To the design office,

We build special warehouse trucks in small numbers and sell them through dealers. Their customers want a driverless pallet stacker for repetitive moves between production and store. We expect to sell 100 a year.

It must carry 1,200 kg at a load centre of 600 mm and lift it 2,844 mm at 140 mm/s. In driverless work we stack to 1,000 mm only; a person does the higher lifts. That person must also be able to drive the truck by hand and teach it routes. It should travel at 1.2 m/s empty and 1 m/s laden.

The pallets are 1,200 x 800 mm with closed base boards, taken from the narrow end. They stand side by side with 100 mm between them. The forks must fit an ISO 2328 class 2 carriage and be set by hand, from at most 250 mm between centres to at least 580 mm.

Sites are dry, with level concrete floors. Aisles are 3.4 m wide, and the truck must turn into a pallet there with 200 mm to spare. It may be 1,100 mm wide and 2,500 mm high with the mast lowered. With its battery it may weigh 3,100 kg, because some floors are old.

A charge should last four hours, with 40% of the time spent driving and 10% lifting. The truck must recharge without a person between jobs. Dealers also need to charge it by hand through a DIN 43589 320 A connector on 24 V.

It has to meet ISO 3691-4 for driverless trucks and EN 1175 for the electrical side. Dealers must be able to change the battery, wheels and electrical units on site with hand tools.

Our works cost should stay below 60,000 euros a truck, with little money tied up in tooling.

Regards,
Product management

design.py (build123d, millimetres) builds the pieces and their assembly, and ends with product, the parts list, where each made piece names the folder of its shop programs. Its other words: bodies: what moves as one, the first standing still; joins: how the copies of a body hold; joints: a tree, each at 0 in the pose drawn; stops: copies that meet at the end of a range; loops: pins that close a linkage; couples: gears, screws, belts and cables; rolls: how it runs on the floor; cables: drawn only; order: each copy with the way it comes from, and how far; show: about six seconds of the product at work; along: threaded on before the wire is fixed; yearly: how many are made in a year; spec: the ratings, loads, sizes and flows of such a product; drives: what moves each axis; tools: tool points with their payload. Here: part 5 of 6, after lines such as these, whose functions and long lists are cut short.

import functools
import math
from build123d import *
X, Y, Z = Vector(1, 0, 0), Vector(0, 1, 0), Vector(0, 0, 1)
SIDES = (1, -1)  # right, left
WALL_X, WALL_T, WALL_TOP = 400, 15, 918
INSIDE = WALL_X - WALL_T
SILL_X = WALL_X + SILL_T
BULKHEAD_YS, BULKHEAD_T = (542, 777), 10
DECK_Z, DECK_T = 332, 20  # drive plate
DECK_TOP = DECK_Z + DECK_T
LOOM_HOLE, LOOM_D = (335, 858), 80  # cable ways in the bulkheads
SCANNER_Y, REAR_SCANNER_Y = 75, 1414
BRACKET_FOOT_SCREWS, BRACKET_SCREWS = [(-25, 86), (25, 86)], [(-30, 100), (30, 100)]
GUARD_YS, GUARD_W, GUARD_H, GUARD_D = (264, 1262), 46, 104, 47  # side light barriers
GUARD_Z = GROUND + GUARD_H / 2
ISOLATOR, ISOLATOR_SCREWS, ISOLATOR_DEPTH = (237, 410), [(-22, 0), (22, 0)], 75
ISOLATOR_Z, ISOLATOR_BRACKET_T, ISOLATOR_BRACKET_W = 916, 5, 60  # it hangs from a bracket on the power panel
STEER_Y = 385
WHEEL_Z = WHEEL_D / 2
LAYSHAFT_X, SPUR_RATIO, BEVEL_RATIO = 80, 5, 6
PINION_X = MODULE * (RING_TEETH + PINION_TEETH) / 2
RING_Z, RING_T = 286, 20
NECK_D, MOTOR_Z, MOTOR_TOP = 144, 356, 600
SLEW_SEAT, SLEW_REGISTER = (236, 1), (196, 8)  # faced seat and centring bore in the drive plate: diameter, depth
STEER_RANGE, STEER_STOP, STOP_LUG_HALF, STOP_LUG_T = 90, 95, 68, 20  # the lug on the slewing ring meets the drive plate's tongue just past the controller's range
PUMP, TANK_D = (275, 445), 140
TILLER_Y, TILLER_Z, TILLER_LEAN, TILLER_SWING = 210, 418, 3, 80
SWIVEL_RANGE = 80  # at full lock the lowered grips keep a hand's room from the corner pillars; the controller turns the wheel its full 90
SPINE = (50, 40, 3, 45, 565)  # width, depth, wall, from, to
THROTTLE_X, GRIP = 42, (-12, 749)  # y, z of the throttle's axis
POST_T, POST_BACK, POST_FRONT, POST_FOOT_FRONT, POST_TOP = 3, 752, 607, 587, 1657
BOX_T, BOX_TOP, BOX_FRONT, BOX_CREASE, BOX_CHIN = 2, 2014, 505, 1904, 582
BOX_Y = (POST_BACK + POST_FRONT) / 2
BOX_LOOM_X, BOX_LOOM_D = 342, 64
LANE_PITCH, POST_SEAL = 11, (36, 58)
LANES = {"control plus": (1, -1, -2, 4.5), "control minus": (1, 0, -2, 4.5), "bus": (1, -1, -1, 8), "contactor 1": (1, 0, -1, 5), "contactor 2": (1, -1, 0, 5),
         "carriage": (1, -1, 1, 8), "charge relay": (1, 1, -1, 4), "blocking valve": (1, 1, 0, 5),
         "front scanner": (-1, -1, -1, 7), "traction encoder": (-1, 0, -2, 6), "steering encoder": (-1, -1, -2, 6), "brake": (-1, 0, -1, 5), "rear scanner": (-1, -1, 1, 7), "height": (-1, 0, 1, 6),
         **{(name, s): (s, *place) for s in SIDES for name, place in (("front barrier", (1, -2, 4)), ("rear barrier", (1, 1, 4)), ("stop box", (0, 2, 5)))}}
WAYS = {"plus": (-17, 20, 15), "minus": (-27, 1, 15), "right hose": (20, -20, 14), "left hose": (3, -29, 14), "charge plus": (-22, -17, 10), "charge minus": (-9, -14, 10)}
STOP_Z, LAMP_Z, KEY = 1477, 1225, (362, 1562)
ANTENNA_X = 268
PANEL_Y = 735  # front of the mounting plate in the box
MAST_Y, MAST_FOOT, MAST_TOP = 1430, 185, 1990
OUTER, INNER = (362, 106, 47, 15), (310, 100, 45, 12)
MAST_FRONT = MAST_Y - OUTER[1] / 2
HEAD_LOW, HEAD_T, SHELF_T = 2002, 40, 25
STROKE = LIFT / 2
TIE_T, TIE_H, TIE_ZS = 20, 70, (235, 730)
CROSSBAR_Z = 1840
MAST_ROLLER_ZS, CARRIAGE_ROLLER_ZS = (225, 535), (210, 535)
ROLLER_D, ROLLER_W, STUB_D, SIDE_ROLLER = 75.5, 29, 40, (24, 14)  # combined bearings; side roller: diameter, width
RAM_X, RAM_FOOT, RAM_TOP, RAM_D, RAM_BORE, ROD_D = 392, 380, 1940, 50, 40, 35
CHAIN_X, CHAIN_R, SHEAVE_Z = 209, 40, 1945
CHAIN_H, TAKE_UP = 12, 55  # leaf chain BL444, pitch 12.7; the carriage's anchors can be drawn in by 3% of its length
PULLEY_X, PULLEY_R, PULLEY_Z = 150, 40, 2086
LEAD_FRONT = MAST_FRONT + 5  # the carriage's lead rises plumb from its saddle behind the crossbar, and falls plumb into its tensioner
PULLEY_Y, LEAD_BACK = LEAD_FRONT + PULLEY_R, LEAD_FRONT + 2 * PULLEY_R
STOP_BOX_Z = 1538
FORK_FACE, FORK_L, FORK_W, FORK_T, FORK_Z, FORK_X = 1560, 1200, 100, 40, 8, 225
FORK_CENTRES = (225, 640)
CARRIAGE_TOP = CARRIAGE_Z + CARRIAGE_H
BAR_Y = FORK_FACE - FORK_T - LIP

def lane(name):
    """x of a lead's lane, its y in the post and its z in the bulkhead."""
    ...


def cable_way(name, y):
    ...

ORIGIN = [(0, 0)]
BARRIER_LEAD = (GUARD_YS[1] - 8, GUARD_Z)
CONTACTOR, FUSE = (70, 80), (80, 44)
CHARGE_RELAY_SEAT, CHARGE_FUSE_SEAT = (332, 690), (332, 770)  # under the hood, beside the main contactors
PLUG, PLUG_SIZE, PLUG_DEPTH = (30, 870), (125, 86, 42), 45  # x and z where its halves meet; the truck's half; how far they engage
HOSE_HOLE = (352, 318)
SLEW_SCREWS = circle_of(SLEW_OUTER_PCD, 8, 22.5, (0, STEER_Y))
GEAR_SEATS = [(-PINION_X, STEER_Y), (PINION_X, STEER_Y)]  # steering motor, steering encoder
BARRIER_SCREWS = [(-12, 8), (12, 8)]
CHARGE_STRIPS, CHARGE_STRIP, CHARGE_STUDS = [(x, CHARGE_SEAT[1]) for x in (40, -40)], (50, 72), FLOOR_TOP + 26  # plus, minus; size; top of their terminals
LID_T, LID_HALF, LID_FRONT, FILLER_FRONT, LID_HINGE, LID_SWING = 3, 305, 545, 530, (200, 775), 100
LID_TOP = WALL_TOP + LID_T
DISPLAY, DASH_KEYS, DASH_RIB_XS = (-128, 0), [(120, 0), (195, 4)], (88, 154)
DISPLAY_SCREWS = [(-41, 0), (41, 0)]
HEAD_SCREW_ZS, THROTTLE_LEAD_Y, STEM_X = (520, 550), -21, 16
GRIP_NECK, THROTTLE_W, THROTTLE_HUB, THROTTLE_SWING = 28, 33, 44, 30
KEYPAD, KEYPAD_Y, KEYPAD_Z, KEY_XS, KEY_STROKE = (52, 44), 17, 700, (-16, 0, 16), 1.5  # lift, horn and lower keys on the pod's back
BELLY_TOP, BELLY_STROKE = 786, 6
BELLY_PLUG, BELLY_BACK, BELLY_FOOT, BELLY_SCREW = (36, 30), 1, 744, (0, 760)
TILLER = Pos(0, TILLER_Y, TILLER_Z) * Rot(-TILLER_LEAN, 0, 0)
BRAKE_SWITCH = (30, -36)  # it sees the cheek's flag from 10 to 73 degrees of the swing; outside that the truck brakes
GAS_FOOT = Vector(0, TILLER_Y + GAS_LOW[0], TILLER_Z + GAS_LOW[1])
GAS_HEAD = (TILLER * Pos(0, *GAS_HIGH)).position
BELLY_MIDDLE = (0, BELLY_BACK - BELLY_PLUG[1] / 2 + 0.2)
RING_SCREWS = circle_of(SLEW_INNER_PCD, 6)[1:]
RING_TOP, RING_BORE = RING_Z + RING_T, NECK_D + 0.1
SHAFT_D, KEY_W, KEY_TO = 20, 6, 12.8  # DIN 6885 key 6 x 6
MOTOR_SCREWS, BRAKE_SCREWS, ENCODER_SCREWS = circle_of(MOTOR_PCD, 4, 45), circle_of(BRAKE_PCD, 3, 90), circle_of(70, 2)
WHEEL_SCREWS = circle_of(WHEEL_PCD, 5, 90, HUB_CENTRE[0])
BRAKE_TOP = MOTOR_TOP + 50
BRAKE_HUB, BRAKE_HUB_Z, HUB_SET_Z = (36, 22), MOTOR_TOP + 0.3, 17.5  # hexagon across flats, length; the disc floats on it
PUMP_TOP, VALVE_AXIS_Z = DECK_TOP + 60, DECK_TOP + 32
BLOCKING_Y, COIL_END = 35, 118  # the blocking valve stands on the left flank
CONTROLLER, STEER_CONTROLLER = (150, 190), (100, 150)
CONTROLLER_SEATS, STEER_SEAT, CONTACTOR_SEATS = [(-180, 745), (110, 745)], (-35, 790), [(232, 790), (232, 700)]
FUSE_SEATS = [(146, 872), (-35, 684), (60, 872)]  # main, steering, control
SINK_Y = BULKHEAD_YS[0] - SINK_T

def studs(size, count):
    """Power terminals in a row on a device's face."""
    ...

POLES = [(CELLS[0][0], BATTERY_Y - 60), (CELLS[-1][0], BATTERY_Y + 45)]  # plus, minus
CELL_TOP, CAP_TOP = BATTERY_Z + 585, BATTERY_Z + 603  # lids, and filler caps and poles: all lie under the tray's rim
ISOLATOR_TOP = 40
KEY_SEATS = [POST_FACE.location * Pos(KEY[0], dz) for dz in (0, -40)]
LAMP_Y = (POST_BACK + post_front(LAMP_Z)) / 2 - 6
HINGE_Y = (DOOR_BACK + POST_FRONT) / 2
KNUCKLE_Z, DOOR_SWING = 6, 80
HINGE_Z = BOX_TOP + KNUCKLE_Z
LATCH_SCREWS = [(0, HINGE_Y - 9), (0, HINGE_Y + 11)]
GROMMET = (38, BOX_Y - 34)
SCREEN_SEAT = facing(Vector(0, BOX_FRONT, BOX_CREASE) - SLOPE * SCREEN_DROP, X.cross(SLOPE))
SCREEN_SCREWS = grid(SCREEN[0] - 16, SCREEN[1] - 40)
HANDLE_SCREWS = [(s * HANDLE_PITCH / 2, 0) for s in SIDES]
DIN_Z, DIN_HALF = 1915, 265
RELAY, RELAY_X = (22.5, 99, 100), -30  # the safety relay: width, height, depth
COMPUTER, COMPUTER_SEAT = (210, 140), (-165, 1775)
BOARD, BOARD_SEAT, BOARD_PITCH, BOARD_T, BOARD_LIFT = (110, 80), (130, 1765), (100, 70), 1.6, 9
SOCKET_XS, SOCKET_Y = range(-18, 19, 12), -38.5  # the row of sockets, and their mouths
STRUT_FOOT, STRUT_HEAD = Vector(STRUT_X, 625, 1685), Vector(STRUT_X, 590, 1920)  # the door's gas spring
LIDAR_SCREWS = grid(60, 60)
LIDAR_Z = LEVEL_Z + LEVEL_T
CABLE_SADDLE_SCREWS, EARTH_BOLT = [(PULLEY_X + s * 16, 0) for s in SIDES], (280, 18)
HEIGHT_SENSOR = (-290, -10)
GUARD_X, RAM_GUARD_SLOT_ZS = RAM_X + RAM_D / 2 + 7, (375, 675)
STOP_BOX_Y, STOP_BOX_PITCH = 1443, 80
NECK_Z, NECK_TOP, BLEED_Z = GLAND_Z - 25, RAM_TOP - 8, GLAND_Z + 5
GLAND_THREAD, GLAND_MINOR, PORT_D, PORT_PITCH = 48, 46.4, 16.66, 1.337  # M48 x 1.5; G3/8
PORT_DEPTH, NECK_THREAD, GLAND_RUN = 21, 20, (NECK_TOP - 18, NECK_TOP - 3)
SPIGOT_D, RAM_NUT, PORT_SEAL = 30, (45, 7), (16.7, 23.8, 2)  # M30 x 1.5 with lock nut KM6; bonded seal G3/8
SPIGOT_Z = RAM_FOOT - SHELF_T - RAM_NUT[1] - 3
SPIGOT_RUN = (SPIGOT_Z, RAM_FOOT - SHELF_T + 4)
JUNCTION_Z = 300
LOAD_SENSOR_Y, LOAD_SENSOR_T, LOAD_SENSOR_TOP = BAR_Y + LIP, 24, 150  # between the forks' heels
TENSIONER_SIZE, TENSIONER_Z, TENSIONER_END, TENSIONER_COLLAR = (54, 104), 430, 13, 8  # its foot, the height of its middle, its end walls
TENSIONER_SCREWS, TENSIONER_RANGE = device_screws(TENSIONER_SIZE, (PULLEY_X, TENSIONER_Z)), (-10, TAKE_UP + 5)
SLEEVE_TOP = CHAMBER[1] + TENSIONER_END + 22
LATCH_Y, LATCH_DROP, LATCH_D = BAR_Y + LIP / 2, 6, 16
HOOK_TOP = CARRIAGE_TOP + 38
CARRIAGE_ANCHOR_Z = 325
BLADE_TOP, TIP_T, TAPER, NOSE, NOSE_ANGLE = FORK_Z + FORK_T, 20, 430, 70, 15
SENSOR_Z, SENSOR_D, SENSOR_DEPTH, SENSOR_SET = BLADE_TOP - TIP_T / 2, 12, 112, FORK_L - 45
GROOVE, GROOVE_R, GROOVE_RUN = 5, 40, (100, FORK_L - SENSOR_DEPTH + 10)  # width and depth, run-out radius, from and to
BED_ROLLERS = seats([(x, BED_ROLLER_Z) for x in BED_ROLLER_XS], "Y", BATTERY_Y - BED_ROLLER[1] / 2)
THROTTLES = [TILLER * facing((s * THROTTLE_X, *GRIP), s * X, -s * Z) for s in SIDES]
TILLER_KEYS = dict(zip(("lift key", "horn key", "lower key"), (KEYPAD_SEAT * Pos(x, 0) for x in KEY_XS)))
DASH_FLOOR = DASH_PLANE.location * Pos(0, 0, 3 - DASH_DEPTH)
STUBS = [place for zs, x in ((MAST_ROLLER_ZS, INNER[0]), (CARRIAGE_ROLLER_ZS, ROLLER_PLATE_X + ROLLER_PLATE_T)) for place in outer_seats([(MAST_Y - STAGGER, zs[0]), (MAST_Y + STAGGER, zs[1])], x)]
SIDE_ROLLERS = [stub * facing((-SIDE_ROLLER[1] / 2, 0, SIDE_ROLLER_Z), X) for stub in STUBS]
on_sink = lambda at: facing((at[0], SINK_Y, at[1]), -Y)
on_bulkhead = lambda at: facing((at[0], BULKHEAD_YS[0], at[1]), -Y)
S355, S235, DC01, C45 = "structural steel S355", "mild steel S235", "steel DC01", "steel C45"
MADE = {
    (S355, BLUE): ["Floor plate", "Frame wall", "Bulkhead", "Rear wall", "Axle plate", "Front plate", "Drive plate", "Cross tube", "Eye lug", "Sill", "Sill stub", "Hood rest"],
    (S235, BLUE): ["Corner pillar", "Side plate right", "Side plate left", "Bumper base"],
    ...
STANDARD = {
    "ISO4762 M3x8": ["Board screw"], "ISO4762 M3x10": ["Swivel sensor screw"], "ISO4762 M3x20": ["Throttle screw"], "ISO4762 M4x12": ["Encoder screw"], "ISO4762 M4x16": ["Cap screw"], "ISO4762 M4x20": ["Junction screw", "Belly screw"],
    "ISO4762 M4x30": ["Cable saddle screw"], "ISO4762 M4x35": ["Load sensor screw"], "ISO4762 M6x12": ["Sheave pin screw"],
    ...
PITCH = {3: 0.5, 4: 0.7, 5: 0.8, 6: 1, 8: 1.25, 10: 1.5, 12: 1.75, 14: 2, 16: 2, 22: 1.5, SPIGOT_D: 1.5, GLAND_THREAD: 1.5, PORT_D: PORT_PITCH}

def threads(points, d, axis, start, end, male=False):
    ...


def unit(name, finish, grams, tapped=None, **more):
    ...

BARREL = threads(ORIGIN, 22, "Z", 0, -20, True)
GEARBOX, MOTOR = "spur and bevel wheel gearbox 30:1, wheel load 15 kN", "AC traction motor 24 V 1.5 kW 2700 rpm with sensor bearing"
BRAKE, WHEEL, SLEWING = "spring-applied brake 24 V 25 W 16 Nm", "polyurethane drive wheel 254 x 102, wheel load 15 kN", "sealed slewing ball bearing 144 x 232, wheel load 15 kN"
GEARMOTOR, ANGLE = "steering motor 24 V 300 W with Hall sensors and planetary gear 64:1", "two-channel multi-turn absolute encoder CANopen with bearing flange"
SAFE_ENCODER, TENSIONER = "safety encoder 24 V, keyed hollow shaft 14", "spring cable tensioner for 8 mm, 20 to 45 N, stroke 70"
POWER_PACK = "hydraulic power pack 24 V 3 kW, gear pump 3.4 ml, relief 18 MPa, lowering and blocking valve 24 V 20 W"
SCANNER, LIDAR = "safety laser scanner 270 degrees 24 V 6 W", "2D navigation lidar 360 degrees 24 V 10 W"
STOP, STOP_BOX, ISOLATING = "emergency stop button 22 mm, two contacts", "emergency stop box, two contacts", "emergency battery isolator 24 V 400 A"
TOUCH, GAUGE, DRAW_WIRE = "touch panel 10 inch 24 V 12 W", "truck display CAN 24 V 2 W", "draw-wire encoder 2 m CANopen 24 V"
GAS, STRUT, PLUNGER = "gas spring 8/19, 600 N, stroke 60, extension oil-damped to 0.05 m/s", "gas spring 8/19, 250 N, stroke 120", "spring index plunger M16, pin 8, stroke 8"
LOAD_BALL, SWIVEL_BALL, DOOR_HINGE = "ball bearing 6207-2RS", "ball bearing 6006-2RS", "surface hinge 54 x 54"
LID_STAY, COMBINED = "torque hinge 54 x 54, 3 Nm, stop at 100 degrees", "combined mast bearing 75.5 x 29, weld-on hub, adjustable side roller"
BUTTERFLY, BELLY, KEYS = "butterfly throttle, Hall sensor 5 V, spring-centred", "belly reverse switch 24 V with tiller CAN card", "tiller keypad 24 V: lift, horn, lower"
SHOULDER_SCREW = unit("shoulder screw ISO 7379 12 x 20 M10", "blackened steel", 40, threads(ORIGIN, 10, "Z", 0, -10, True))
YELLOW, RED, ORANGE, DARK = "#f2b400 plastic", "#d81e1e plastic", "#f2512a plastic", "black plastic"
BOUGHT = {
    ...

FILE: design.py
    "Charge relay": unit("charging contactor 24 V 150 A", DARK, 450), "Charge fuse": unit("fuse 125 A in holder", "white plastic", 110),
    "Rail leaf": unit(LID_STAY, DARK, 45), "Lid leaf": unit(LID_STAY, DARK, 30),
    **{f"Loom seal {side}": unit("split cable entry seal 80", "black rubber", 60, material="rubber EPDM") for side in ("right", "left")},
    **{f"Post seal {side}": unit("split cable entry seal 36 x 58", "black rubber", 18, material="rubber EPDM") for side in ("right", "left")},
    "Door seal": unit("self-adhesive edge seal, 2.3 m", "black rubber", 45, material="rubber EPDM"),
    "Hood buffer": unit("rubber buffer 20 x 15 with stud M6", "black rubber", 12, threads(ORIGIN, 6, "Z", 0, -10, True), material="rubber"),
    "Tiller buffer": unit("polyurethane buffer 20 x 15, 80 Shore A, with stud M6", "black rubber", 12, threads(ORIGIN, 6, "Z", 0, -10, True), material="rubber"),
    "Earthing strap": unit("antistatic rubber strap 25 x 3", "#8d9296 rubber", 12, material="rubber"),
    "Finger cup": unit("flush finger pull for a 25 hole", DARK, 4, material="ABS"),
    "Handle": unit("bow handle 117", DARK, 50, threads(HANDLE_SCREWS, 5, "Z", 0, 14)),
    "Light barrier": unit("safety light barrier 24 V, two tested outputs", "#1670c0 plastic", 30, threads(BARRIER_SCREWS, 3, "Z", GUARD_D - 3, GUARD_D - 12)),
    "Load tyre": unit("polyurethane tyre 170 x 130, 93 Shore A, 2,000 kg", "#e09a28 plastic", 1500, material="polyurethane"),
    "Load bearing inner": unit(LOAD_BALL, "steel", 110), "Load bearing outer": unit(LOAD_BALL, "steel", 180),
    "Scanner body": unit(SCANNER, YELLOW, 1000, threads([(x, z) for x, _ in BRACKET_SCREWS for z in (30, 100)], 5, "Y", 53, 43)), "Scanner window": unit(SCANNER, DARK, 200),
    "Display": unit(GAUGE, DARK, 150, threads(DISPLAY_SCREWS, 3, "Z", 0, 6.5)), "Display glass": unit(GAUGE, "#c9d6d2 plastic", 20),
    "Key switch": unit("key switch 22 mm 24 V", DARK, 60, BARREL), "Service socket": unit("service socket 22 mm", DARK, 40, BARREL), "Reset button": unit("reset push button 22 mm", DARK, 30, BARREL),

    "Isolator": unit(ISOLATING, DARK, 500, threads(ORIGIN, 8, "Z", ISOLATOR_TOP, ISOLATOR_TOP - 12, True) + threads(ISOLATOR_SCREWS, 5, "Z", 0, -10)), "Isolator knob": unit("mushroom knob M8", RED, 30, threads(ORIGIN, 8, "Z", -10, 0)),
    "Slewing ring outer": unit(SLEWING, "steel", 2700, threads([(x, y - STEER_Y) for x, y in SLEW_SCREWS], 8, "Z", DECK_Z + SLEW_SEAT[1], RING_TOP + 2)), "Slewing ring inner": unit(SLEWING, "steel", 2200),
    "Gearbox case": unit(GEARBOX, "#3b3f42 paint", 14500, threads(RING_SCREWS, 8, "Z", RING_Z, RING_Z - 20) + threads(MOTOR_SCREWS, 6, "Z", MOTOR_Z, MOTOR_Z - 18)),
    "Gearbox input": unit(GEARBOX, "steel", 350), "Gearbox layshaft": unit(GEARBOX, "steel", 2000), "Gearbox output": unit(GEARBOX, "steel", 3000, threads(WHEEL_SCREWS, 12, "X", 8, 24)),
    "Wheel centre": unit(WHEEL, "#3b3f42 paint", 7300), "Drive tyre": unit(WHEEL, "#e09a28 plastic", 2200, material="polyurethane"),
    "Traction stator": unit(MOTOR, "aluminium", 11500, threads(BRAKE_SCREWS, 6, "Z", MOTOR_TOP, MOTOR_TOP - 16)), "Traction rotor": unit(MOTOR, "steel", 6000),
    "Brake magnet": unit(BRAKE, "zinc steel", 3000, threads(ENCODER_SCREWS, 4, "Z", BRAKE_TOP, BRAKE_TOP - 12)), "Brake disc": unit(BRAKE, "steel", 250),
    "Brake hub": unit("brake hub, hexagon 36, bore 20 with keyway DIN 6885", "steel", 135, threads([(0, HUB_SET_Z)], 4, "Y", BRAKE_HUB[0] / 2, SHAFT_D / 2)),
    "Traction encoder": unit(SAFE_ENCODER, DARK, 200), "Encoder hub": unit(SAFE_ENCODER, "steel", 50),
    "Steering motor": unit(GEARMOTOR, "#25282b paint", 4800), "Steering shaft": unit(GEARMOTOR, "steel", 240),
    "Steering encoder": unit(ANGLE, "aluminium", 600), "Encoder shaft": unit(ANGLE, "steel", 240),
    "Valve block": unit(POWER_PACK, "aluminium", 4500), "Pump motor": unit(POWER_PACK, "#25282b paint", 12500), "Oil tank": unit(POWER_PACK, "white plastic", 3300),
    "Motor controller": unit("AC motor controller 24 V 250 A", DARK, 1900), "Steering controller": unit("steering controller 24 V 50 A", DARK, 700),
    "Contactor": unit("main contactor 24 V 400 A with mirror contact", DARK, 800), "Main fuse": unit("slow fuse 300 A in holder", "white plastic", 120),
    "Steering fuse": unit("fuse 40 A in holder", "white plastic", 90), "Control fuse": unit("fuse 15 A in holder", "white plastic", 90),
    "Spindle circlip": unit("retaining clip DIN 471 30x1.5", "blackened steel", 3, material="spring steel", flexible=True),
    "Swivel bearing inner": unit(SWIVEL_BALL, "steel", 45), "Swivel bearing outer": unit(SWIVEL_BALL, "steel", 75), "Gas pin bush": unit("sintered bronze bush 8 x 12 x 20", "bronze", 9),
    "Brake switch": unit("inductive switch M8x1 24 V, range 2", "stainless steel", 12, [thread | {"pitch": 1} for thread in threads(ORIGIN, 8, "Z", 1.5, SPINE[0] / 2 - 1.5, True)]),
    "Swivel sensor": unit("hollow-shaft Hall angle sensor 5 V", DARK, 40),
    "Throttle hub": unit(BUTTERFLY, DARK, 25, threads([(0, STEM_X)], 3, "Y", -4, -14)), "Throttle": unit(BUTTERFLY, ORANGE, 30),
    "Belly switch": unit(BELLY, DARK, 80, threads([BELLY_SCREW], 4, "Y", BELLY_BACK, BELLY_BACK - 12)), "Belly button": unit(BELLY, ORANGE, 60),
    "Keypad": unit(KEYS, DARK, 15), "Tiller key": unit(KEYS, "#8d9296 plastic", 1),
    "Gas spring tube": unit(GAS, "black paint", 120), "Gas spring rod": unit(GAS, "chrome", 70), "Strut tube": unit(STRUT, "black paint", 140), "Strut rod": unit(STRUT, "chrome", 85),
    "Stop collar": unit(STOP, YELLOW, 60, BARREL), "Stop knob": unit(STOP, RED, 20),
    "Side lamp": unit("LED side lamp 24 V 3 W", DARK, 70), "Panel nut": unit("panel nut M22x1.5", DARK, 4, threads(ORIGIN, 22, "Z", 0, 6)),
    "Box leaf": unit(DOOR_HINGE, DARK, 30), "Door leaf": unit(DOOR_HINGE, DARK, 20), "Door latch": unit("door catch plate", DARK, 15),
    "Screen bezel": unit(TOUCH, "#d6d8da paint", 1700, threads(SCREEN_SCREWS, 4, "Z", 0, 5.5)), "Screen glass": unit(TOUCH, "#eef1f2 plastic", 150),
    "DIN rail": unit("mounting rail TH35-7.5", "zinc steel", 180), "Safety controller": unit("safety controller 24 V 8 W", YELLOW, 600), "Network switch": unit("Ethernet switch with radio 24 V 5 W", "#30507a plastic", 300),
    "Safety relay": unit("safety relay 24 V 2 W, two channels, two potential-free paths of force-guided contacts, 6 A", YELLOW, 170),
    "Converter": unit("isolated DC/DC converter 24 V 240 W", "aluminium", 850), "Terminal block": unit("fused terminal blocks 24 V 15 A", "#9aa0a4 plastic", 200),
    "Computer": unit("fanless navigation computer 24 V 30 W", "aluminium", 1600),
    "Beacon": unit("signal beacon 24 V 3 W with sounder 3 W, an input for each", "#c8cccf plastic", 80, BARREL), "Antenna": unit("WLAN stub antenna", "#33373b plastic", 120, BARREL),
    "Cable bush": unit("rubber cable bush 9.3 x 4.4", "black rubber", 3, material="rubber"), "Loom grommet": unit("rubber grommet 80 x 74", "black rubber", 20, material="rubber"),
    "Grommet": unit("rubber grommet 22.5 x 16", "black rubber", 3, material="rubber"),
    "Lidar body": unit(LIDAR, DARK, 520, threads(LIDAR_SCREWS, 5, "Z", LIDAR_Z, LIDAR_Z + 12)), "Lidar band": unit(LIDAR, "#19b39b plastic", 80), "Lidar head": unit(LIDAR, "#b8101e plastic", 160), "Lidar cap": unit(LIDAR, DARK, 40),
    "Stop box": unit(STOP_BOX, YELLOW, 110, threads([(s * STOP_BOX_PITCH / 2, 0) for s in SIDES], 4, "Z", 0, 10)), "Stop box knob": unit(STOP_BOX, RED, 15),
    "Height sensor": unit(DRAW_WIRE, "#1e9ad6 plastic", 350), "Height encoder": unit(DRAW_WIRE, "aluminium", 200),
    "Cable saddle": unit("cable saddle 8 with thread inserts", DARK, 9, threads(CABLE_SADDLE_SCREWS, 4, "Y", 0, 12)), "Cable clamp": unit("twin cable clamp 8 and 5", DARK, 8), "Bleed valve": unit("bleed valve M5, its thread coated with sealant", "zinc steel", 4, threads(ORIGIN, 5, "Z", 0, -7, True)),
    "Chain anchor": unit("leaf chain anchor bolt M16 for BL444", "blackened steel", 280, threads(ORIGIN, 16, "Z", -103, 32, True)),
    "Rod seal": unit("rod seal 35 x 41 x 6", "#2050a0 plastic", 3, material="TPU"), "Rod wiper": unit("wiper ring 35 x 41 x 4", "black rubber", 2, material="rubber NBR"),
    "Burst valve": unit("hose-burst valve G3/8 with swivel elbow", "zinc steel", 140, threads(ORIGIN, PORT_D, "Z", 0, 14, True)),
    "Port seal": unit("bonded seal G3/8, steel washer with NBR lip, 40 MPa", "zinc steel", 3), "Ram nut": unit("lock nut KM6, M30x1.5", "blackened steel", 43, threads(ORIGIN, SPIGOT_D, "Z", 0, RAM_NUT[1])),
    "Rod screw": SHOULDER_SCREW, "Rod washer": unit("washer 12.2 x 28 x 2", "steel", 8),
    "Fork": unit("forged fork arm ISO 2328 class 2, 40 x 100 x 1200, tempered and tested to ISO 2330, bored for a tip sensor", "#4b4e50 paint", 53000,
                 threads([(LATCH_Y - FORK_FACE, 0)], LATCH_D, "Y", HOOK_TOP, CARRIAGE_TOP) + threads([(SENSOR_SET, 0)], 4, "Y", BLADE_TOP, SENSOR_Z + SENSOR_D / 2), material="alloy steel 42CrMo4"),
    "Roller stub": unit(COMBINED, "steel", 320, material=S355), "Side roller": unit(COMBINED, "steel", 40),
    "Mast roller": unit(COMBINED, "steel", 700), "Sheave spacer": unit("support washer 25 x 33 x 2", "steel", 6), "Sheave shim": unit("pack of shim rings 25 x 33, made up to 1.8 to 3.8", "steel", 8),
    "Pulley screw": SHOULDER_SCREW, "Cable guide": unit("nylon bush 15 x 18 x 40", DARK, 4, material="PA6"),
    "Tensioner case": unit(TENSIONER, DARK, 110), "Tensioner sleeve": unit(TENSIONER, "zinc steel", 50),
    "Sensor junction": unit("three-way sensor distributor M8, 24 V", DARK, 40),
    "Load sensor": unit("load-seated photo sensor 24 V, background suppression set to 70", "#1670c0 plastic", 60), "Tip sensor": unit("fork-tip photo sensor 12 mm 24 V", "stainless steel", 25),
    "Latch body": unit(PLUNGER, "blackened steel", 45, threads(ORIGIN, LATCH_D, "Z", 0, -34, True)), "Latch pin": unit(PLUNGER, DARK, 35),
}
PIECES = {name: {"folder": name.lower().replace(" ", "_"), "material": material, "finish": finish} for (material, finish), names in MADE.items() for name in names}
PIECES["Ram gland"]["threads"] = threads(ORIGIN, GLAND_THREAD, "Z", *GLAND_RUN, True)
PIECES["Ram base"]["threads"] = threads(ORIGIN, SPIGOT_D, "Z", *SPIGOT_RUN, True) + threads(ORIGIN, PORT_D, "Z", SPIGOT_Z, SPIGOT_Z + PORT_DEPTH)
PIECES["Ram neck"]["threads"] = threads(ORIGIN, GLAND_THREAD, "Z", NECK_TOP, NECK_TOP - NECK_THREAD)
PIECES |= {name: {"bought": size} for size, names in STANDARD.items() for name in names} | BOUGHT


# ---------------------------------------------------------------- chains, hoses and wiring

def lead(d, finish, *way, bend=3.3):
    """A cable through corners, each rounded to so many diameters; a name among them is the body that the corners after it are tied to."""
    body, corners = "frame", []
    for item in way:
        if isinstance(item, str):
            body = item
        else:
            corners.append((body, Vector(item)))
    stop = lambda body, p, heading: [body, [round(v, 2) for v in p], [round(v, 4) for v in heading]]
    headings = [(b - a).normalized() for (_, a), (_, b) in zip(corners, corners[1:])]
    through = [stop(*corners[0], headings[0])]
    for (body, p), before, after in zip(corners[1:], headings, headings[1:]):
        reach = max(bend * d * math.tan(math.radians(before.get_angle(after)) / 2), 2)
        for q, heading in ((p - before * reach, before), (p + after * reach, after)):
            if (q - Vector(through[-1][1])).dot(heading) > 1:
                through.append(stop(body, q, heading))
    if (corners[-1][1] - Vector(through[-1][1])).length < 1:
        through.pop()
    return {"d": d, "finish": finish, "through": [*through, stop(*corners[-1], headings[-1])]}


def in_one(first, *rest):
    """One unbroken cable from stretches that each start where the last one ends."""
    return {**first, "through": [*first["through"], *(stop for stretch in rest for stop in stretch["through"][1:])]}


def over_wheel(x, y, z, r):
    """Up the front of a wheel on the inner mast and down its back."""
    return ["inner mast", (x, y - r, z + r), (x, y + r, z + r)]


def by_lane(name, top):
    """Through a bulkhead's cable way, over the battery, and up the inside of a post into the control box."""
    x, y, z = lane(name)
    return [(x, 835 if LANES[name][2] > 0 else 490, z), (x, y, z), (x, y, top)]


def loom(name, finish, before, after):
    return lead(LANES[name][3], finish, *before, *by_lane(name, after[0][2]), *after)


def from_rear(name):
    """Down from the rear wall's top, and along the side wall below its dip."""
    side, column, row, _ = LANES[name]
    x, z = side * (INSIDE - 18 + 6 * column), 650 + LANE_PITCH * row
    return [(x, 1310, OVER_WALL), (x, 1310, z), (x, 1060, z)]


def heavy(name, finish, before, after, y):
    """A hose or power lead that runs straight through the right cable ways, between two values of y."""
    return lead(WAYS[name][2], finish, *before, *(cable_way(name, end) for end in y), *after)


def dash_lead(d, p, depth, aside, low, *end):
    """It hangs in a loop, so that the hood can be lifted and the lead unplugged."""
    x = p[0]
    return lead(d, LOOM, on_dash(p, depth), on_dash(p, depth + 22), (x, 330, low), (x + aside, 330, low), (x + aside, 345, 740), *end)


def down_mast(s, dx, top):
    """In the corner between an outer rail and its ram."""
    return [(s * (OUTER[0] + dx), MAST_FRONT + 10, z) for z in (top, OVER_WALL)]


def stud(seat, size, height, count, k, on=on_sink):
    """Where a lug lies on a power terminal."""
    return tuple((on(seat) * Pos(*studs(size, count)[k], height + 10)).position)


def beside(p, dx=0, dy=0, dz=0):
    return (p[0] + dx, p[1] + dy, p[2] + dz)


def looped(a, b, y):
    """Out of one terminal, across, and into the next."""
    return [a, (a[0], y, a[2]), (b[0], y, b[2]), b]


def down_arm(s):
    """From the card in the tiller's head, past the pad and the gas spring."""
    return [on_tiller(s * x, y, z) for x, y, z in ((4, -20, BELLY_FOOT), (4, -22, 480), (15, -11.5, 300), (15, -11.5, 42))]


def to_safety(k, y):
    return [(-222 + 9 * k, y, 1852), (-222 + 9 * k, y, DIN_Z - 48.5)]


def to_relay(dx, y, z=1846):
    return [(RELAY_X + dx, y, z), (RELAY_X + dx, y, DIN_Z - RELAY[1] / 2)]


def to_board(k, z):
    x, y = BOARD_SEAT[0] + SOCKET_XS[int(k)], PANEL_Y - BOARD_LIFT - BOARD_T - 2.5
    return [(x, 690, z), (x, y, z), (x, y, BOARD_SEAT[1] + SOCKET_Y)]


traction, pump = ([stud(seat, CONTROLLER, 50, 5, k) for k in range(5)] for seat in CONTROLLER_SEATS)  # U, V, W, minus, plus
steering = [stud(STEER_SEAT, STEER_CONTROLLER, 40, 5, k) for k in range(5)]
contactor, second_contactor = ([stud(seat, CONTACTOR, 55, 2, k) for k in (0, 1)] for seat in CONTACTOR_SEATS)
charge_relay, charge_fuse = ([stud(seat, size, height, 2, k, on_bulkhead) for k in (0, 1)] for seat, size, height in ((CHARGE_RELAY_SEAT, CONTACTOR, 55), (CHARGE_FUSE_SEAT, FUSE, 25)))
fuse, steering_fuse, control_fuse = ([stud(seat, FUSE, 25, 2, k) for k in (0, 1)] for seat in FUSE_SEATS)
isolator = [(ISOLATOR[0] - 29, ISOLATOR[1], 868), (contactor[0][0], ISOLATOR[1], ISOLATOR_Z - ISOLATOR_DEPTH)]
traction_socket, pump_socket, steering_socket = ((x, SINK_Y - height - 10, z + size[1] / 2 - 35) for (x, z), size, height in (*((seat, CONTROLLER, 50) for seat in CONTROLLER_SEATS), (STEER_SEAT, STEER_CONTROLLER, 40)))
on_plug = lambda x, dz: (PLUG[0] + x, BULKHEAD_YS[0] + BULKHEAD_T + PLUG_SIZE[2] / 2, PLUG[1] + dz)
on_coil = lambda dy, out: (PUMP[0] - COIL_END - out, PUMP[1] + BLOCKING_Y + dy, VALVE_AXIS_Z)
on_dash = lambda p, depth: tuple((DASH_FLOOR * Pos(*p, -depth)).position)
on_tiller = lambda *p: tuple((TILLER * Pos(*p)).position)
on_post = lambda k, depth: tuple((KEY_SEATS[k] * Pos(0, 0, -depth)).position)
on_screen = lambda depth: tuple((SCREEN_SEAT * Pos(-60, -40, -depth)).position)
OVER_WALL = 872
PLUS, MINUS, LOOM, DATA = "red rubber", "black rubber", "#303234 rubber", "#1fa37a rubber"
POLE_Z = CELL_TOP + 10

CHAINS = [lead(CHAIN_H, "blackened steel", (x, MAST_Y - CHAIN_R, CROSSBAR_Z + 60), *over_wheel(x, MAST_Y, SHEAVE_Z, CHAIN_R), "carriage", (x, MAST_Y + CHAIN_R, CARRIAGE_ANCHOR_Z + TAKE_UP + 60), bend=CHAIN_R / CHAIN_H)
          for x in (CHAIN_X, -CHAIN_X)]  # leaf chain BL444, 44.5 kN, drawn round
DRAW_WIRES = [lead(1, "steel", (HEIGHT_SENSOR[0] + 37, MAST_FRONT - TIE_T - 8, CROSSBAR_Z + HEIGHT_SENSOR[1] + 75), "inner mast", (HEIGHT_SENSOR[0] + 37, MAST_FRONT - TIE_T - 8, HEAD_LOW))]
HOSES = [heavy(name, "black rubber", [(PUMP[0] + dx, PUMP[1] - 92, VALVE_AXIS_Z), (PUMP[0] + dx, 300, VALVE_AXIS_Z), (PUMP[0] + dx, 320, 600)],
               [(cable_way(name, 0)[0], 1100, 480), *([(300, 1215, 400), (-360, 1240, HOSE_HOLE[1])] if s < 0 else [(360, 1230, HOSE_HOLE[1])]),
                (s * 360, 1342, HOSE_HOLE[1]), (s * RAM_X, 1392, HOSE_HOLE[1]), (s * RAM_X, MAST_Y - 10, HOSE_HOLE[1])], (420, 860)) for name, s, dx in (("right hose", 1, 52), ("left hose", -1, 25))]
POWER = [
    lead(15, PLUS, beside((*POLES[0], POLE_Z), 12), (-270, POLES[0][1], POLE_Z), (-190, 640, 890), "battery plug", on_plug(-170, 20), on_plug(PLUG_DEPTH - PLUG_SIZE[0], 20)),
    lead(15, MINUS, beside((*POLES[1], POLE_Z), -12), (-150, POLES[1][1], POLE_Z), "battery plug", on_plug(-180, -20), on_plug(PLUG_DEPTH - PLUG_SIZE[0], -20)),
    heavy("plus", PLUS, [on_plug(PLUG_SIZE[0], 20), on_plug(165, 20), (235, 635, 884)], [beside(fuse[1], dy=-3)], (635, 484)),
    heavy("minus", MINUS, [on_plug(PLUG_SIZE[0], -20), on_plug(160, -20), (225, 635, 855)], [(pump[3][0], 385, 775), (pump[3][0], 400, pump[3][2]), pump[3]], (635, 372)),
    lead(15, PLUS, fuse[0], (fuse[0][0], *isolator[0][1:]), isolator[0]),
    lead(15, PLUS, isolator[1], (*isolator[1][:2], contactor[0][2]), contactor[0]),
    lead(15, PLUS, beside(contactor[1], dy=-3), beside(second_contactor[1], dy=-3)),
    lead(15, PLUS, beside(second_contactor[0], dy=-3), beside(pump[4], dy=-3)),
    *(lead(13, finish, beside(pump[k], dy=-3), (pump[k][0], 471, z), (90, 508, z - 8), (-80, 508, z - 8), (traction[k][0], 471, z), beside(traction[k], dy=-3)) for k, finish, z in ((4, PLUS, 622), (3, MINUS, 640))),
    lead(6, PLUS, *looped(traction[4], steering_fuse[0], 446)), lead(6, PLUS, *looped(steering_fuse[1], steering[4], 456)), lead(6, MINUS, *looped(traction[3], steering[3], 436)),
    *(lead(11, MINUS, pump[k], (pump[k][0], 404 + 14 * k, pump[k][2]), (PUMP[0] + 25 - 25 * k, PUMP[1] - 25, 706 - 14 * k), (PUMP[0] + 25 - 25 * k, PUMP[1] - 25, 634)) for k in range(3)),
    *(lead(9, MINUS, traction[k], (traction[k][0], 380 + 12 * k, traction[k][2]), (-110, 370 + 12 * k, 790), "steer", (18 - 18 * k, 400, 775), (18 - 18 * k, STEER_Y + 79, 700), (18 - 18 * k, STEER_Y + 79, 585)) for k in range(3)),
    *(lead(4, MINUS, steering[k], (steering[k][0], 456, 755), (-PINION_X - 10 + 10 * k, STEER_Y + 10, 660), (-PINION_X - 10 + 10 * k, STEER_Y + 10, 600)) for k in range(3)),
    lead(4.5, PLUS, beside(contactor[0], dy=-3), (190, 466, 835), (control_fuse[1][0], 466, 846), beside(control_fuse[1], dy=-3)),
    *(loom(name, finish, first, [(90 + dx, 665, 1822 + dx / 2), (90 + dx, 665, DIN_Z - 55)])
      for name, finish, dx, first in (("control plus", PLUS, 6, [control_fuse[0], beside(control_fuse[0], dy=-50), (85, 448, 896), (300, 448, 896)]), ("control minus", MINUS, -6, [pump[3], beside(pump[3], dy=-22), (180, 450, 812), (300, 450, 866)]))),
    lead(13, PLUS, *looped(contactor[0], charge_fuse[0], 425)),
    lead(10, PLUS, *looped(charge_fuse[1], charge_relay[1], 440)),
    heavy("charge plus", PLUS, [(*CHARGE_STRIPS[0], CHARGE_STUDS), (*CHARGE_STRIPS[0], 200), (40, 1120, 450), (310, 1040, 610)], [(charge_relay[0][0], 400, charge_relay[0][2]), charge_relay[0]], (850, 400)),
    heavy("charge minus", MINUS, [(*CHARGE_STRIPS[1], CHARGE_STUDS), (*CHARGE_STRIPS[1], 200), (-40, 1100, 450), (326, 1020, 640)], [(290, 444, 750), (pump[3][0], 436, 750), (pump[3][0], 436, pump[3][2]), pump[3]], (850, 444)),
]
SIGNALS = [
    *(lead(5, LOOM, beside(traction_socket, dx), beside(traction_socket, dx, -74), (-60, 385 + dx, 825), "steer", *end)
      for dx, end in ((12, [(40, STEER_Y + 20, 760), (45, STEER_Y + 25, BRAKE_TOP)]), (19, [(-28, 410, 765), (-28, STEER_Y + 72, 700), (-28, STEER_Y + 72, 585)]))),
    loom("brake", LOOM, ["steer", (-45, STEER_Y + 25, BRAKE_TOP), (-40, STEER_Y + 10, 745), "frame", (-90, 420, 866), (-290, 440, 866)], to_relay(-6, 665)),
    lead(5, LOOM, beside(pump_socket, 12), beside(pump_socket, 12, -34), (180, 380, 640), (190, 300, 440), (PUMP[0] - 20, 300, VALVE_AXIS_Z), (PUMP[0] - 20, PUMP[1] - COIL_END, VALVE_AXIS_Z)),
    loom("blocking valve", LOOM, [on_coil(6, 0), on_coil(6, 27), (130, 525, 470), (360, 525, 590), (373, 445, 640), (373, 445, LOOM_HOLE[1])], to_relay(6, 665)),
    lead(5, LOOM, on_coil(-6, 0), on_coil(-6, 32), (125, 440, 600), beside(pump_socket, 19, -44), beside(pump_socket, 19)),
    *(loom(f"contactor {k}", LOOM, [(x + CONTACTOR[0] / 2 - 2, SINK_Y - 35, z), (296, SINK_Y - 35, z), (296 + 8 * k, 458, z + 30), (330 + 4 * k, 456, 856)], to_safety(5 + k, 647)) for k, (x, z) in enumerate(CONTACTOR_SEATS, 1)),
    loom("charge relay", LOOM, [(CHARGE_RELAY_SEAT[0] + 26, 494, CHARGE_RELAY_SEAT[1] + 25), (CHARGE_RELAY_SEAT[0] + 26, 494, 745), (367, 455, 800), (367, 450, 869)], to_safety(8, 647)),
    lead(7, LOOM, *looped(beside(traction_socket, 2), beside(steering_socket, -12), 448)),
    lead(7, LOOM, *looped(beside(steering_socket, 12), beside(pump_socket, -14), 448)),
    lead(4, LOOM, (-PINION_X, STEER_Y - 12, 600), (-PINION_X, STEER_Y - 12, 690), (-75, 440, 790), beside(steering_socket, -19, -40), beside(steering_socket, -19)),
    lead(5, LOOM, (PINION_X - 12, STEER_Y, 415), (PINION_X - 12, STEER_Y, 640), (90, 400, 760), beside(steering_socket, 19, -50), beside(steering_socket, 19)),
    loom("bus", LOOM, [pump_socket, beside(pump_socket, dy=-45), (200, 444, 828), (300, 440, 828)], [(215, 705, 1848), (215, 705, DIN_Z - 35)]),
    dash_lead(6, DISPLAY, 30, -45, 640, beside(traction_socket, -10, -45), beside(traction_socket, -10)),
    dash_lead(4, beside((*DASH_KEYS[0], 0), -4)[:2], 40, -30, 640, beside(control_fuse[0], dy=-70), control_fuse[0]),
    *(dash_lead(5, p, 40, 40, 580, beside(pump_socket, -6 + 12 * k, -50, 6), beside(pump_socket, -6 + 12 * k, 0, 6)) for k, p in enumerate(DASH_KEYS)),
    lead(2.5, LOOM, "tiller", *down_arm(-1), "swivel", *((x, TILLER_Y + y, TILLER_Z + z) for x, y, z in ((0, 15, 30), (0, 40, 22), (0, 40, -12), (0, BRAKE_SWITCH[0], -20), (0, BRAKE_SWITCH[0], BRAKE_SWITCH[1] + 4)))),
    lead(5, LOOM, "tiller", *down_arm(1), "swivel", (0, TILLER_Y + 15, TILLER_Z + 20), (0, TILLER_Y + 15, TILLER_Z - 20), (0, TILLER_Y, TILLER_Z - 45),
         "frame", (0, TILLER_Y, 255), (-90, 235, 262), (-170, 325, 270), (-205, 330, 290), (-205, 330, 640), (-262, 420, 805), beside(traction_socket, -18, -34), beside(traction_socket, -18)),
    lead(3, LOOM, "tiller", on_tiller(0, KEYPAD_Y, KEYPAD_Z), on_tiller(0, -12, KEYPAD_Z), on_tiller(0, -12, BELLY_FOOT)),
    *(lead(2.5, LOOM, "tiller", *(on_tiller(s * x, THROTTLE_LEAD_Y, GRIP[1]) for x in (THROTTLE_X + STEM_X - 4, BELLY_PLUG[0] / 2))) for s in SIDES),
    lead(4, LOOM, (-23, TILLER_Y, 281), (-80, TILLER_Y + 15, 281), (-165, 328, 279), (-205, 342, 290), (-205, 342, 640), (-100, 420, 830), (-35, 440, 830), steering_socket),
    loom("front scanner", DATA, [(-30, SCANNER_Y + 53, 286), (-30, 160, 286), (-78, 225, 294), (-160, 320, 296), (-219, 336, 296), (-219, 336, 660)], to_safety(0, 650)),
    loom("rear scanner", DATA, [(-51, REAR_SCANNER_Y - 30, 160), (-110, REAR_SCANNER_Y - 30, 160), (-110, 1290, 160), (-110, 1180, 420), (-323, 1030, 650)], to_safety(0, 690)),
    loom("traction encoder", LOOM, ["steer", (0, STEER_Y, BRAKE_TOP + 36), (0, STEER_Y, 740), "frame", (-90, 410, 880), (-290, 430, 880)], to_safety(1, 647)),
    loom("steering encoder", LOOM, [(PINION_X, STEER_Y, 415), (PINION_X, STEER_Y, 500), (100, 505, 585), (-300, 505, 585), (-335, 470, 700), (-331, 440, 880)], to_safety(2, 665)),
    *(loom(("front barrier", s), LOOM, [(s * (SILL_X + 35), GUARD_YS[0] + 8, GUARD_Z + 5), (s * (SILL_X + 14), GUARD_YS[0] + 8, GUARD_Z + 5), (s * (SILL_X + 14), 296, 134), (s * 374, 297, 134), (s * 374, 335, 134),
                                        (s * 215, 346, 240), (s * 215, 346, 660), (s * 345, 425, 880)], to_safety(6 + s, 675)) for s in SIDES),
    *(loom(("rear barrier", s), LOOM, [(s * (SILL_X + 35), *BARRIER_LEAD), (s * 365, *BARRIER_LEAD), (s * 378, 1200, 400), (s * 378, 1050, 640)], to_safety(6 + s, 688)) for s in SIDES),
    *(lead(3, LOOM, (s * WALL_X, LAMP_Y, LAMP_Z + 10), *((s * (BOX_LOOM_X + LANE_PITCH), LAMP_Y, z) for z in (LAMP_Z + 10, 1688)), *to_board(1.5 + s * 1.5, 1688)) for s in SIDES),
    *(lead(5, LOOM, (s * (WALL_X - 40), BOX_Y, STOP_Z), (s * BOX_LOOM_X, BOX_Y, STOP_Z), (s * BOX_LOOM_X, BOX_Y, 1852), *to_safety(6 + s * 3, 660)) for s in SIDES),
    *(lead(4, LOOM, on_post(k, 40), on_post(k, 56), *((BOX_LOOM_X + 2 * LANE_PITCH, BOX_Y - 8 + 8 * k, z) for z in (1620, 1852)), *to_safety(10 + k, 647)) for k in (0, 1)),
    *(loom(("stop box", s), LOOM, [(s * (GUARD_X + 15), STOP_BOX_Y, STOP_BOX_Z - 56), (s * (GUARD_X + 15), STOP_BOX_Y, 1450), (s * 415, 1392, 1410), *down_mast(s, 18, 1380), *from_rear(("stop box", s))], to_safety(6 + s * 2, 700))
      for s in SIDES),
    loom("height", "#b9bcbe rubber", [(HEIGHT_SENSOR[0] - 27, MAST_FRONT - TIE_T - 47, 1836), (-372, MAST_FRONT - TIE_T - 47, 1836), *down_mast(-1, 8, 1770), *from_rear("height")], [(-250, 700, 1686), (-250, 700, 1708)]),
    in_one(lead(LANES["carriage"][3], LOOM, (200, 705, DIN_Z - 35), (200, 705, 1830), *by_lane("carriage", 1830)[::-1], *from_rear("carriage")[::-1], *down_mast(1, 8, 1700)[::-1], (OUTER[0] + 8, MAST_FRONT - TIE_T - 5, 1783),
                (CHAIN_X + 10, MAST_FRONT - TIE_T - 5, 1783), (PULLEY_X, LEAD_FRONT, 1783), (PULLEY_X, LEAD_FRONT, CROSSBAR_Z + 6)),
           lead(LANES["carriage"][3], LOOM, (PULLEY_X, LEAD_FRONT, CROSSBAR_Z + 6), *over_wheel(PULLEY_X, PULLEY_Y, PULLEY_Z, PULLEY_R), "tensioner", (PULLEY_X, LEAD_BACK, SLEEVE_TOP), bend=PULLEY_R / LANES["carriage"][3]),
           lead(LANES["carriage"][3], LOOM, "tensioner", (PULLEY_X, LEAD_BACK, SLEEVE_TOP), (PULLEY_X, LEAD_BACK, 215), "carriage", (85, LEAD_BACK, 215), (85, BAR_Y + 6, JUNCTION_Z), (26, BAR_Y + 6, JUNCTION_Z))),
    lead(4, LOOM, "carriage", (0, BAR_Y + 6, JUNCTION_Z - 20), (0, BAR_Y + 6, 255), (0, LOAD_SENSOR_Y + 10, 225), (0, LOAD_SENSOR_Y + 10, LOAD_SENSOR_TOP)),
    *(lead(3, LOOM, "carriage", (s * 15, BAR_Y + 6, JUNCTION_Z - 20), (s * 15, BAR_Y + 6, 235), (s * 100, BAR_Y + 8, 225),
           fork, (s * FORK_X + 53, BAR_Y + 8, 330), (s * FORK_X + 53, FORK_FACE - 20, 300), (s * FORK_X + 53, FORK_FACE - 20, SENSOR_Z), (s * FORK_X + 53, FORK_FACE + 50, SENSOR_Z), (s * FORK_X + 47.5, FORK_FACE + 130, SENSOR_Z),
           (s * FORK_X + 47.5, FORK_FACE + GROOVE_RUN[1], SENSOR_Z), (s * FORK_X, FORK_FACE + GROOVE_RUN[1], SENSOR_Z), (s * FORK_X, FORK_FACE + FORK_L - 62, SENSOR_Z)) for s, fork in zip(SIDES, ("right fork", "left fork"))),
]
BOX_WIRING = [
    lead(6, DATA, (92, BOX_Y - 16, 2178), (215, BOX_Y - 25, 2178), (215, BOX_Y - 30, 2065), (GROMMET[0] - 3.5, GROMMET[1], 2050), (GROMMET[0] - 3.5, GROMMET[1], 1988), (-68, 665, 1990), (-68, 665, DIN_Z + 50), bend=3.3),
    lead(6, MINUS, (92, BOX_Y + 16, 2178), (175, BOX_Y + 10, 2178), (175, BOX_Y - 10, 2085), (GROMMET[0] + 3.5, GROMMET[1], 2040), (GROMMET[0] + 3.5, GROMMET[1], 1985), (170, 705, 1985), (170, 705, DIN_Z + 35)),
    lead(4, MINUS, (ANTENNA_X, BOX_Y, BOX_TOP - 20), (ANTENNA_X, BOX_Y, 1978), (-82, 705, 1980), (-82, 705, DIN_Z + 50)),
    lead(4, LOOM, (0, BOX_Y, BOX_TOP - 20), (0, BOX_Y, 1706), *to_board(1, 1706)),
    lead(5, LOOM, (155, 705, DIN_Z - 35), (155, 700, 1840), (215, 700, 1800), (215, 700, 1712), *to_board(2, 1712)),
    lead(4.5, PLUS, (96, 672, DIN_Z - 55), (96, 672, 1832), *to_relay(0, 690, 1832)),  # battery plus, from the converter's input to the relay's contacts
    lead(4.5, MINUS, (84, 680, DIN_Z - 55), (84, 680, 1826), (145, 712, 1826), (145, 712, DIN_Z - 35)),  # 0 V bond: battery minus to the terminal blocks
    lead(5, LOOM, (-124, 690, DIN_Z + 48.5), (-124, 690, 1998), (RELAY_X, 690, 1998), (RELAY_X, 690, DIN_Z + RELAY[1] / 2)),  # the relay's two coils and its feedback contact
    lead(7, LOOM, (105, 700, DIN_Z + 55), (105, 700, 1996), (155, 712, 1996), (155, 712, DIN_Z + 35)),
    lead(6, LOOM, (170, 712, DIN_Z - 35), (170, 712, 1848), (-30, 712, 1845), (-30, 712, 1815), (COMPUTER_SEAT[0] + 89, 712, 1815)),
    lead(5, LOOM, (185, 718, DIN_Z + 35), (185, 718, 2002), (-130, 718, 2002), (-130, 718, DIN_Z + 48.5)),
    lead(5, DATA, (-68, 690, DIN_Z - 50), (-68, 690, 1835), (-40, 700, 1825), (-40, 700, 1785), (COMPUTER_SEAT[0] + 89, 700, 1785)),
    lead(5, DATA, (-88, 675, DIN_Z + 50), (-88, 675, 1990), (-150, 675, 1990), (-150, 675, DIN_Z + 48.5)),
    lead(6, LOOM, "door", on_screen(45), on_screen(70), (-60, 590, 1995), "frame", (30, 612, 1995), (30, 640, 1735), (-30, 705, 1735), (COMPUTER_SEAT[0] + 89, 705, 1735)),
]


def copies(*names):
    """Each name is a piece's first copy, or (name, count), or (name, first, last)."""
    spans = [(n, 1, 1) if isinstance(n, str) else (n[0], 1, n[1]) if len(n) == 2 else n for n in names]
    return [f"{name}-{k}" for name, first, last in spans for k in range(first, last + 1)]


def nth(name, k, count=1):
    """The copies on side k: 1 right, 2 left."""
    return name, (k - 1) * count + 1, k * count


def joined(how, first, *others):
    return [[a, b, how] for a in copies(first) for b in copies(*others)]


def each_side(make):
    return [item for k, side, way in ((1, "right", X), (2, "left", -X)) for item in make(k, side, way)]


def put(way, travel, *names):
    return {"put": [n for name in names for n in ([name] if name[0] == "@" else copies(name))], "from": [round(v, 4) for v in way], "travel": travel}


def led_in(moves, *names):
    """Several straight moves, from its place outward."""
    return {"put": put(Z, 0, *names)["put"], "path": [[round(v, 2) for v in move] for move in moves]}


def start(*names):
    return {"put": copies(*names)}


def group(name, *steps):
    return {"group": name, "steps": list(steps)}


def on_flanks(name, count=1, travel=60, inward=False):
    return each_side(lambda k, side, way: [put(-way if inward else way, travel, nth(name, k, count))])


def normal(place):
    return Plane(place).z_dir


def hinge(name, on, at, axis, **more):
    return {"name": name, "type": "hinge", "on": on, "moves": name, "at": list(at), "axis": list(axis), **more}


def slide(name, on, moves, at, axis, low, high, **more):
    return {"name": name, "type": "slide", "on": on, "moves": moves, "at": list(at), "axis": list(axis), "range": [low, high], **more}

def lifted(stroke):
    """The idlers on the inner mast roll along their chains and cable, and the rollers along their flanges."""
    return {"lift": stroke, **{name: -round(math.degrees(stroke / r)) for name, r in (("right sheave", CHAIN_R), ("left sheave", CHAIN_R), ("cable pulley", PULLEY_R))},
            **{f"mast roller {k}": (-1) ** k * round(math.degrees(2 * stroke / ROLLER_D)) for k in range(1, len(STUBS) + 1)}}


BODIES = {
    "frame": copies("Floor plate"),
    "steer": copies("Slewing ring inner", "Ring gear", ("Ring gear screw", 2), "Stop lug", ("Stop lug screw", 3), "Gearbox case", "Traction stator", ("Motor screw", 4), "Brake magnet", ("Brake screw", 3), "Traction encoder", ("Encoder screw", 2)),
    "drive wheel": copies("Gearbox output", "Wheel centre", "Drive tyre", ("Wheel screw", 5)),
    "layshaft": copies("Gearbox layshaft"),
    "rotor": copies("Gearbox input", "Traction rotor", "Brake hub", "Hub set screw", "Brake disc", "Encoder hub"),
    "steering pinion": copies("Steering shaft", "Pinion", "Pinion set screw"),
    "encoder pinion": copies("Encoder shaft", nth("Pinion", 2), nth("Pinion set screw", 2)),
    "swivel": copies("Swivel spindle", ("Swivel bearing inner", 2), "Spindle circlip", "Foot disc", ("Foot ear", 2), ("Gas lug", 2), "Pivot pin", "Stop pin", ("Knuckle cap", 2), ("Cap screw", 4), "Gas foot pin",
                     "Brake switch", "Brake switch nut", "Buffer seat", "Tiller buffer"),
    "tiller": copies("Arm spine", "Spine pad", ("Gas pin bush", 2), ("Arm cheek", 2), ("Pivot bush", 2), "Arm shroud low", "Arm shroud high", "Tiller head", ("Head washer", 2), ("Head screw", 2),
                     ("Throttle hub", 2), ("Throttle screw", 2), "Belly switch", "Belly screw", "Keypad", ("Keypad screw", 2), "Pod screw", "Gas top pin"),
    "belly button": copies("Belly button"),
    **{name: copies(nth("Tiller key", k)) for k, name in enumerate(TILLER_KEYS, 1)},
    "lid": copies("Battery lid", ("Lid leaf", 2), ("Lid nut", 4), ("Lid hinge screw", 4), "Handle", ("Handle screw", 2)),
    "battery plug": copies("Plug half"),
    **{f"{name.lower()} {k}": copies(nth(name, k)) for name, places in (("Bed roller", BED_ROLLERS), ("Mast roller", STUBS), ("Side roller", STUBS)) for k in range(1, len(places) + 1)},
    "door": copies("Door shell", ("Door end", 2), ("Door leaf", 2), ("Hinge screw", 4), ("Door nut", 5), "Door latch", "Latch screw", "Name plate", ("Name plate screw", 4), ("Name plate nut", 4),
                   "Screen bezel", "Screen glass", ("Screen screw", 4), nth("Handle", 2), nth("Handle screw", 2, 2), nth("Strut stud", 2), nth("Strut clip", 2)),
    "door screw": copies(nth("Latch screw", 2)),
    "strut tube": copies("Strut tube"),
    "strut rod": copies("Strut rod"),
    "gas tube": copies("Gas spring tube"),
    "gas rod": copies("Gas spring rod"),
    "inner mast": copies(("Inner rail", 2), "Mast head", "Inner tie", ("Sheave lug", 4), ("Roller stub", 4), ("Sheave bearing inner", 4), ("Sheave shim", 4),
                         ("Sheave spacer", 2), ("Sheave pin", 2), ("Sheave pin screw", 2), ("Cable guide", 2), "Pulley foot", ("Pulley foot screw", 2), "Pulley lug", "Pulley screw", ("Ram rod", 2), ("Ram piston", 2), ("Piston screw", 2), ("Rod washer", 2), ("Rod screw", 2)),
    "cable pulley": copies("Cable pulley"),
    "tensioner": copies("Tensioner sleeve"),
    "carriage": copies("Carriage back", "Top bar", "Bottom bar", "Centre stop", ("Roller plate", 2), ("Carriage anchor block", 2), "Load sensor", ("Load sensor screw", 2), ("End stop screw", 2),
                       "Sensor junction", ("Junction screw", 2), "Tensioner case", ("Tensioner screw", 2),
                       ("Roller stub", 5, 8), ("Chain anchor", 3, 4), ("Anchor nut", 3, 4), ("Anchor lock nut", 3, 4)),
    **dict(each_side(lambda k, side, way: [
        (f"{side} load wheel", copies(nth("Load hub", k), nth("Load tyre", k), nth("Load bearing outer", k, 2))),
        (f"{side} sheave", copies(nth("Sheave", k), nth("Sheave bearing outer", k, 2))),
        (f"{side} fork", copies(nth("Fork", k), nth("Tip sensor", k), nth("Tip set screw", k), nth("Latch body", k))),
        (f"{side} throttle", copies(nth("Throttle", k))),
        (f"{side} latch", copies(nth("Latch pin", k)))])),
}

# Screws in the drive unit, tiller, wheels, rams, mast and ballast go in with medium threadlocker; those of covers have a locking patch.
JOINS = [
    *joined("weld", "Floor plate", ("Frame wall", 2), ("Bulkhead", 2), ("Axle plate", 2)),
    *joined("weld", ("Frame wall", 2), ("Bulkhead", 2), "Rear wall", "Drive plate", "Cross tube"),
    *joined("weld", "Drive plate", "Bulkhead", ("Front plate", 2), ("Corner pillar", 2)),
    *joined("weld", "Rear wall", ("Axle plate", 2)), *joined("weld", "Bulkhead", ("Hood rest", 2)),
    *joined("weld", "Foot disc", "Swivel spindle", ("Foot ear", 2), ("Gas lug", 2)),
    *joined("weld", "Swivel spindle", ("Gas lug", 2)), *joined("weld", "Buffer seat", ("Gas lug", 2)), *joined("weld", "Arm spine", ("Arm cheek", 2), "Spine pad"), *joined("press", "Arm spine", ("Gas pin bush", 2)),
    *joined("weld", "Box shell", ("Box end", 2)), *joined("weld", "Door shell", ("Door end", 2)), *joined("weld", "Box end", "Strut stud"), *joined("weld", "Door end", nth("Strut stud", 2)),
    *joined("weld", "Crossbar", "Lifting eye"),
    *joined("weld", "Mast head", ("Inner rail", 2), ("Sheave lug", 4)), *joined("weld", "Pulley foot", "Pulley lug"), *joined("weld", "Inner tie", ("Inner rail", 2)),
    *joined("weld", "Carriage back", "Top bar", "Bottom bar", ("Roller plate", 2), ("Carriage anchor block", 2)), *joined("weld", "Top bar", "Centre stop"),
    *each_side(lambda k, side, way: [
        *joined("weld", nth("Frame wall", k), *(nth(n, k) for n in ("Front plate", "Corner pillar", "Eye lug", "Sill", "Sill stub"))),
        *joined("weld", f"Post {side}", nth("Post back", k), nth("Post foot", k), nth("Post cap", k), nth("Post floor", k), nth("Cover rail", 2 * k - 1), nth("Cover tab", 2 * k - 1)),
        *joined("weld", nth("Post back", k), nth("Post cap", k), nth("Post floor", k), nth("Cover rail", 2 * k), nth("Cover tab", 2 * k)),
        *joined("weld", f"Outer rail {side}", ("Mast tie", 2), "Crossbar", *(nth(n, k) for n in ("Ram shelf", "Mast horn"))),
        *joined("weld", nth("Ram tube", k), nth("Ram base", k), nth("Ram neck", k)),
        *joined("weld", nth("Inner rail", k), nth("Roller stub", k, 2)),
        *joined("weld", nth("Roller plate", k), nth("Roller stub", k + 2, 2), nth("Carriage anchor block", k)),
        *joined("glue", nth("Load hub", k), nth("Load tyre", k)),  # a wheel maker casts the tread on the primed hub
        *joined("press", nth("Load hub", k), nth("Load bearing outer", k, 2)),
        *joined("press", nth("Sheave", k), nth("Sheave bearing outer", k, 2)),
        *joined("press", nth("Arm cheek", k), nth("Pivot bush", k)),
        *joined("press", nth("Sill", k), nth("Cable bush", k)), *joined("press", f"Post {side}", nth("Lamp nut", k, 2), nth("Tie nut", k, 2)), *joined("press", nth("Box end", k), nth("Tie nut", k + 2, 2))]),
    *joined("press", "Bulkhead", "Loom seal right", "Loom seal left"), *joined("press", "Drive plate", ("Swivel dowel", 2)), *joined("press", "Rear wall", ("Mast pin", 2)),
    *(join for k in (1, 2) for join in joined("press", nth("Charge contact", k), nth("Terminal boot", k))),
    *joined("press", "Battery lid", ("Lid nut", 4)), *joined("press", "Hinge rail", ("Lid nut", 5, 8)), *joined("glue", "Box shell", "Door seal"),
    *joined("press", "Swivel housing", ("Swivel bearing outer", 2)), *joined("press", "Swivel spindle", ("Swivel bearing inner", 2)),
    *joined("press", "Traction rotor", "Gearbox input"),
    *joined("glue", "Screen bezel", "Screen glass"),
    *joined("clamp", "Spindle circlip", "Swivel spindle"),
    *joined("press", "Box shell", ("Panel standoff", 4), ("Box nut", 9)), *joined("press", "Door shell", ("Door nut", 5), ("Name plate nut", 4)), *joined("press", "Mounting plate", ("Board standoff", 4), ("Mounting plate nut", 4)),
    *joined("press", "Mast head", ("Cable guide", 2)), *joined("press", "Gas foot pin", ("Gas lug", 2)),
    *joined("glue", "Hood", ("Hood block", 2), "Dash right", "Dash left", "Crest cover", "Hood console", ("Finger cup", 2)),
    *joined("snap", "DIN rail", "Safety controller", "Safety relay", "Network switch", "Converter", "Terminal block"),
]

FORK_IN, FORK_OUT = (c / 2 - FORK_X for c in FORK_CENTRES)
LATCH_LIFT, UNSCREWED = LATCH_DROP + 2, -20 * 360
JOINTS = [
    hinge("steer", "frame", (0, STEER_Y, DECK_Z), Z, range=[-STEER_RANGE, STEER_RANGE]),
    hinge("drive wheel", "steer", (0, STEER_Y, WHEEL_Z), -X),
    hinge("layshaft", "steer", (LAYSHAFT_X, STEER_Y, 230), Z),
    hinge("rotor", "steer", (0, STEER_Y, 480), Z),
    hinge("steering pinion", "frame", (*GEAR_SEATS[0], DECK_TOP), Z),
    hinge("encoder pinion", "frame", (*GEAR_SEATS[1], DECK_TOP), Z),
    hinge("swivel", "frame", (0, TILLER_Y, DECK_Z), Z, range=[-SWIVEL_RANGE, SWIVEL_RANGE], holds_by="hand"),
    hinge("tiller", "swivel", (0, TILLER_Y, TILLER_Z), X, range=[0, TILLER_SWING], holds_by="hand"),  # let go, its damped gas spring brings it upright in a second, against the buffer
    # the springs that bring the belly button, the keys and the throttles back are inside their units
    slide("belly button", "tiller", "belly button", on_tiller(*BELLY_MIDDLE, BELLY_TOP), -normal(TILLER), 0, BELLY_STROKE, holds_by="hand"),
    *(slide(name, "tiller", name, place.position, -normal(place), 0, KEY_STROKE, holds_by="hand") for name, place in TILLER_KEYS.items()),
    *(hinge(f"{side} throttle", "tiller", place.position, X, range=[-THROTTLE_SWING, THROTTLE_SWING], holds_by="hand") for side, place in zip(("right", "left"), THROTTLES)),
    hinge("lid", "frame", (0, LID_HINGE[1], LID_TOP + KNUCKLE_Z), -X, range=[0, LID_SWING], holds_by=["Lid leaf-1", "Rail leaf-1"]),
    slide("battery plug", "frame", "battery plug", on_plug(0, 0), -X, 0, PLUG_DEPTH - 5, after={"lid": LID_SWING}, comes_out=True, holds_by=["Plug half-1", "Battery plug-1"]),
    *(hinge(f"bed roller {k}", "frame", place.position, Y) for k, place in enumerate(BED_ROLLERS, 1)),
    {"name": "door screw", "type": "screw", "on": "frame", "moves": "door screw", "at": [*LATCH_SCREWS[1], POST_TOP], "axis": list(Z), "pitch": PITCH[4], "range": [UNSCREWED, 0], "comes_out": True},
    hinge("door", "frame", (0, HINGE_Y, HINGE_Z), -X, range=[0, DOOR_SWING], after={"door screw": UNSCREWED}, holds_by=["Latch screw-2", "Door latch-1"]),  # its gas spring holds it open
    *(joint for name, body, head, foot in (("gas", "tiller", GAS_HEAD, GAS_FOOT), ("strut", "door", STRUT_HEAD, STRUT_FOOT)) for joint in (
        hinge(f"{name} tube", body, head, X),
        {"name": f"{name} rod", "type": "slide", "on": f"{name} tube", "moves": f"{name} rod", "at": list(head), "axis": list((head - foot).normalized())})),
    slide("lift", "frame", "inner mast", (0, MAST_Y, MAST_ROLLER_ZS[0]), Z, 0, STROKE),
    slide("carriage", "inner mast", "carriage", (0, MAST_Y, CARRIAGE_ROLLER_ZS[0]), Z, 0, STROKE),
    *(hinge(f"{name} roller {k}", "inner mast" if k <= 4 else "carriage", place.position, axis) for name, places, axis in (("mast", STUBS, -X), ("side", SIDE_ROLLERS, Y)) for k, place in enumerate(places, 1)),
    hinge("cable pulley", "inner mast", (PULLEY_X, PULLEY_Y, PULLEY_Z), -X),
    slide("tensioner", "carriage", "tensioner", (PULLEY_X, LEAD_BACK, TENSIONER_Z), Z, *TENSIONER_RANGE, holds_by="load"),  # the lead pulls it against the spring inside the unit
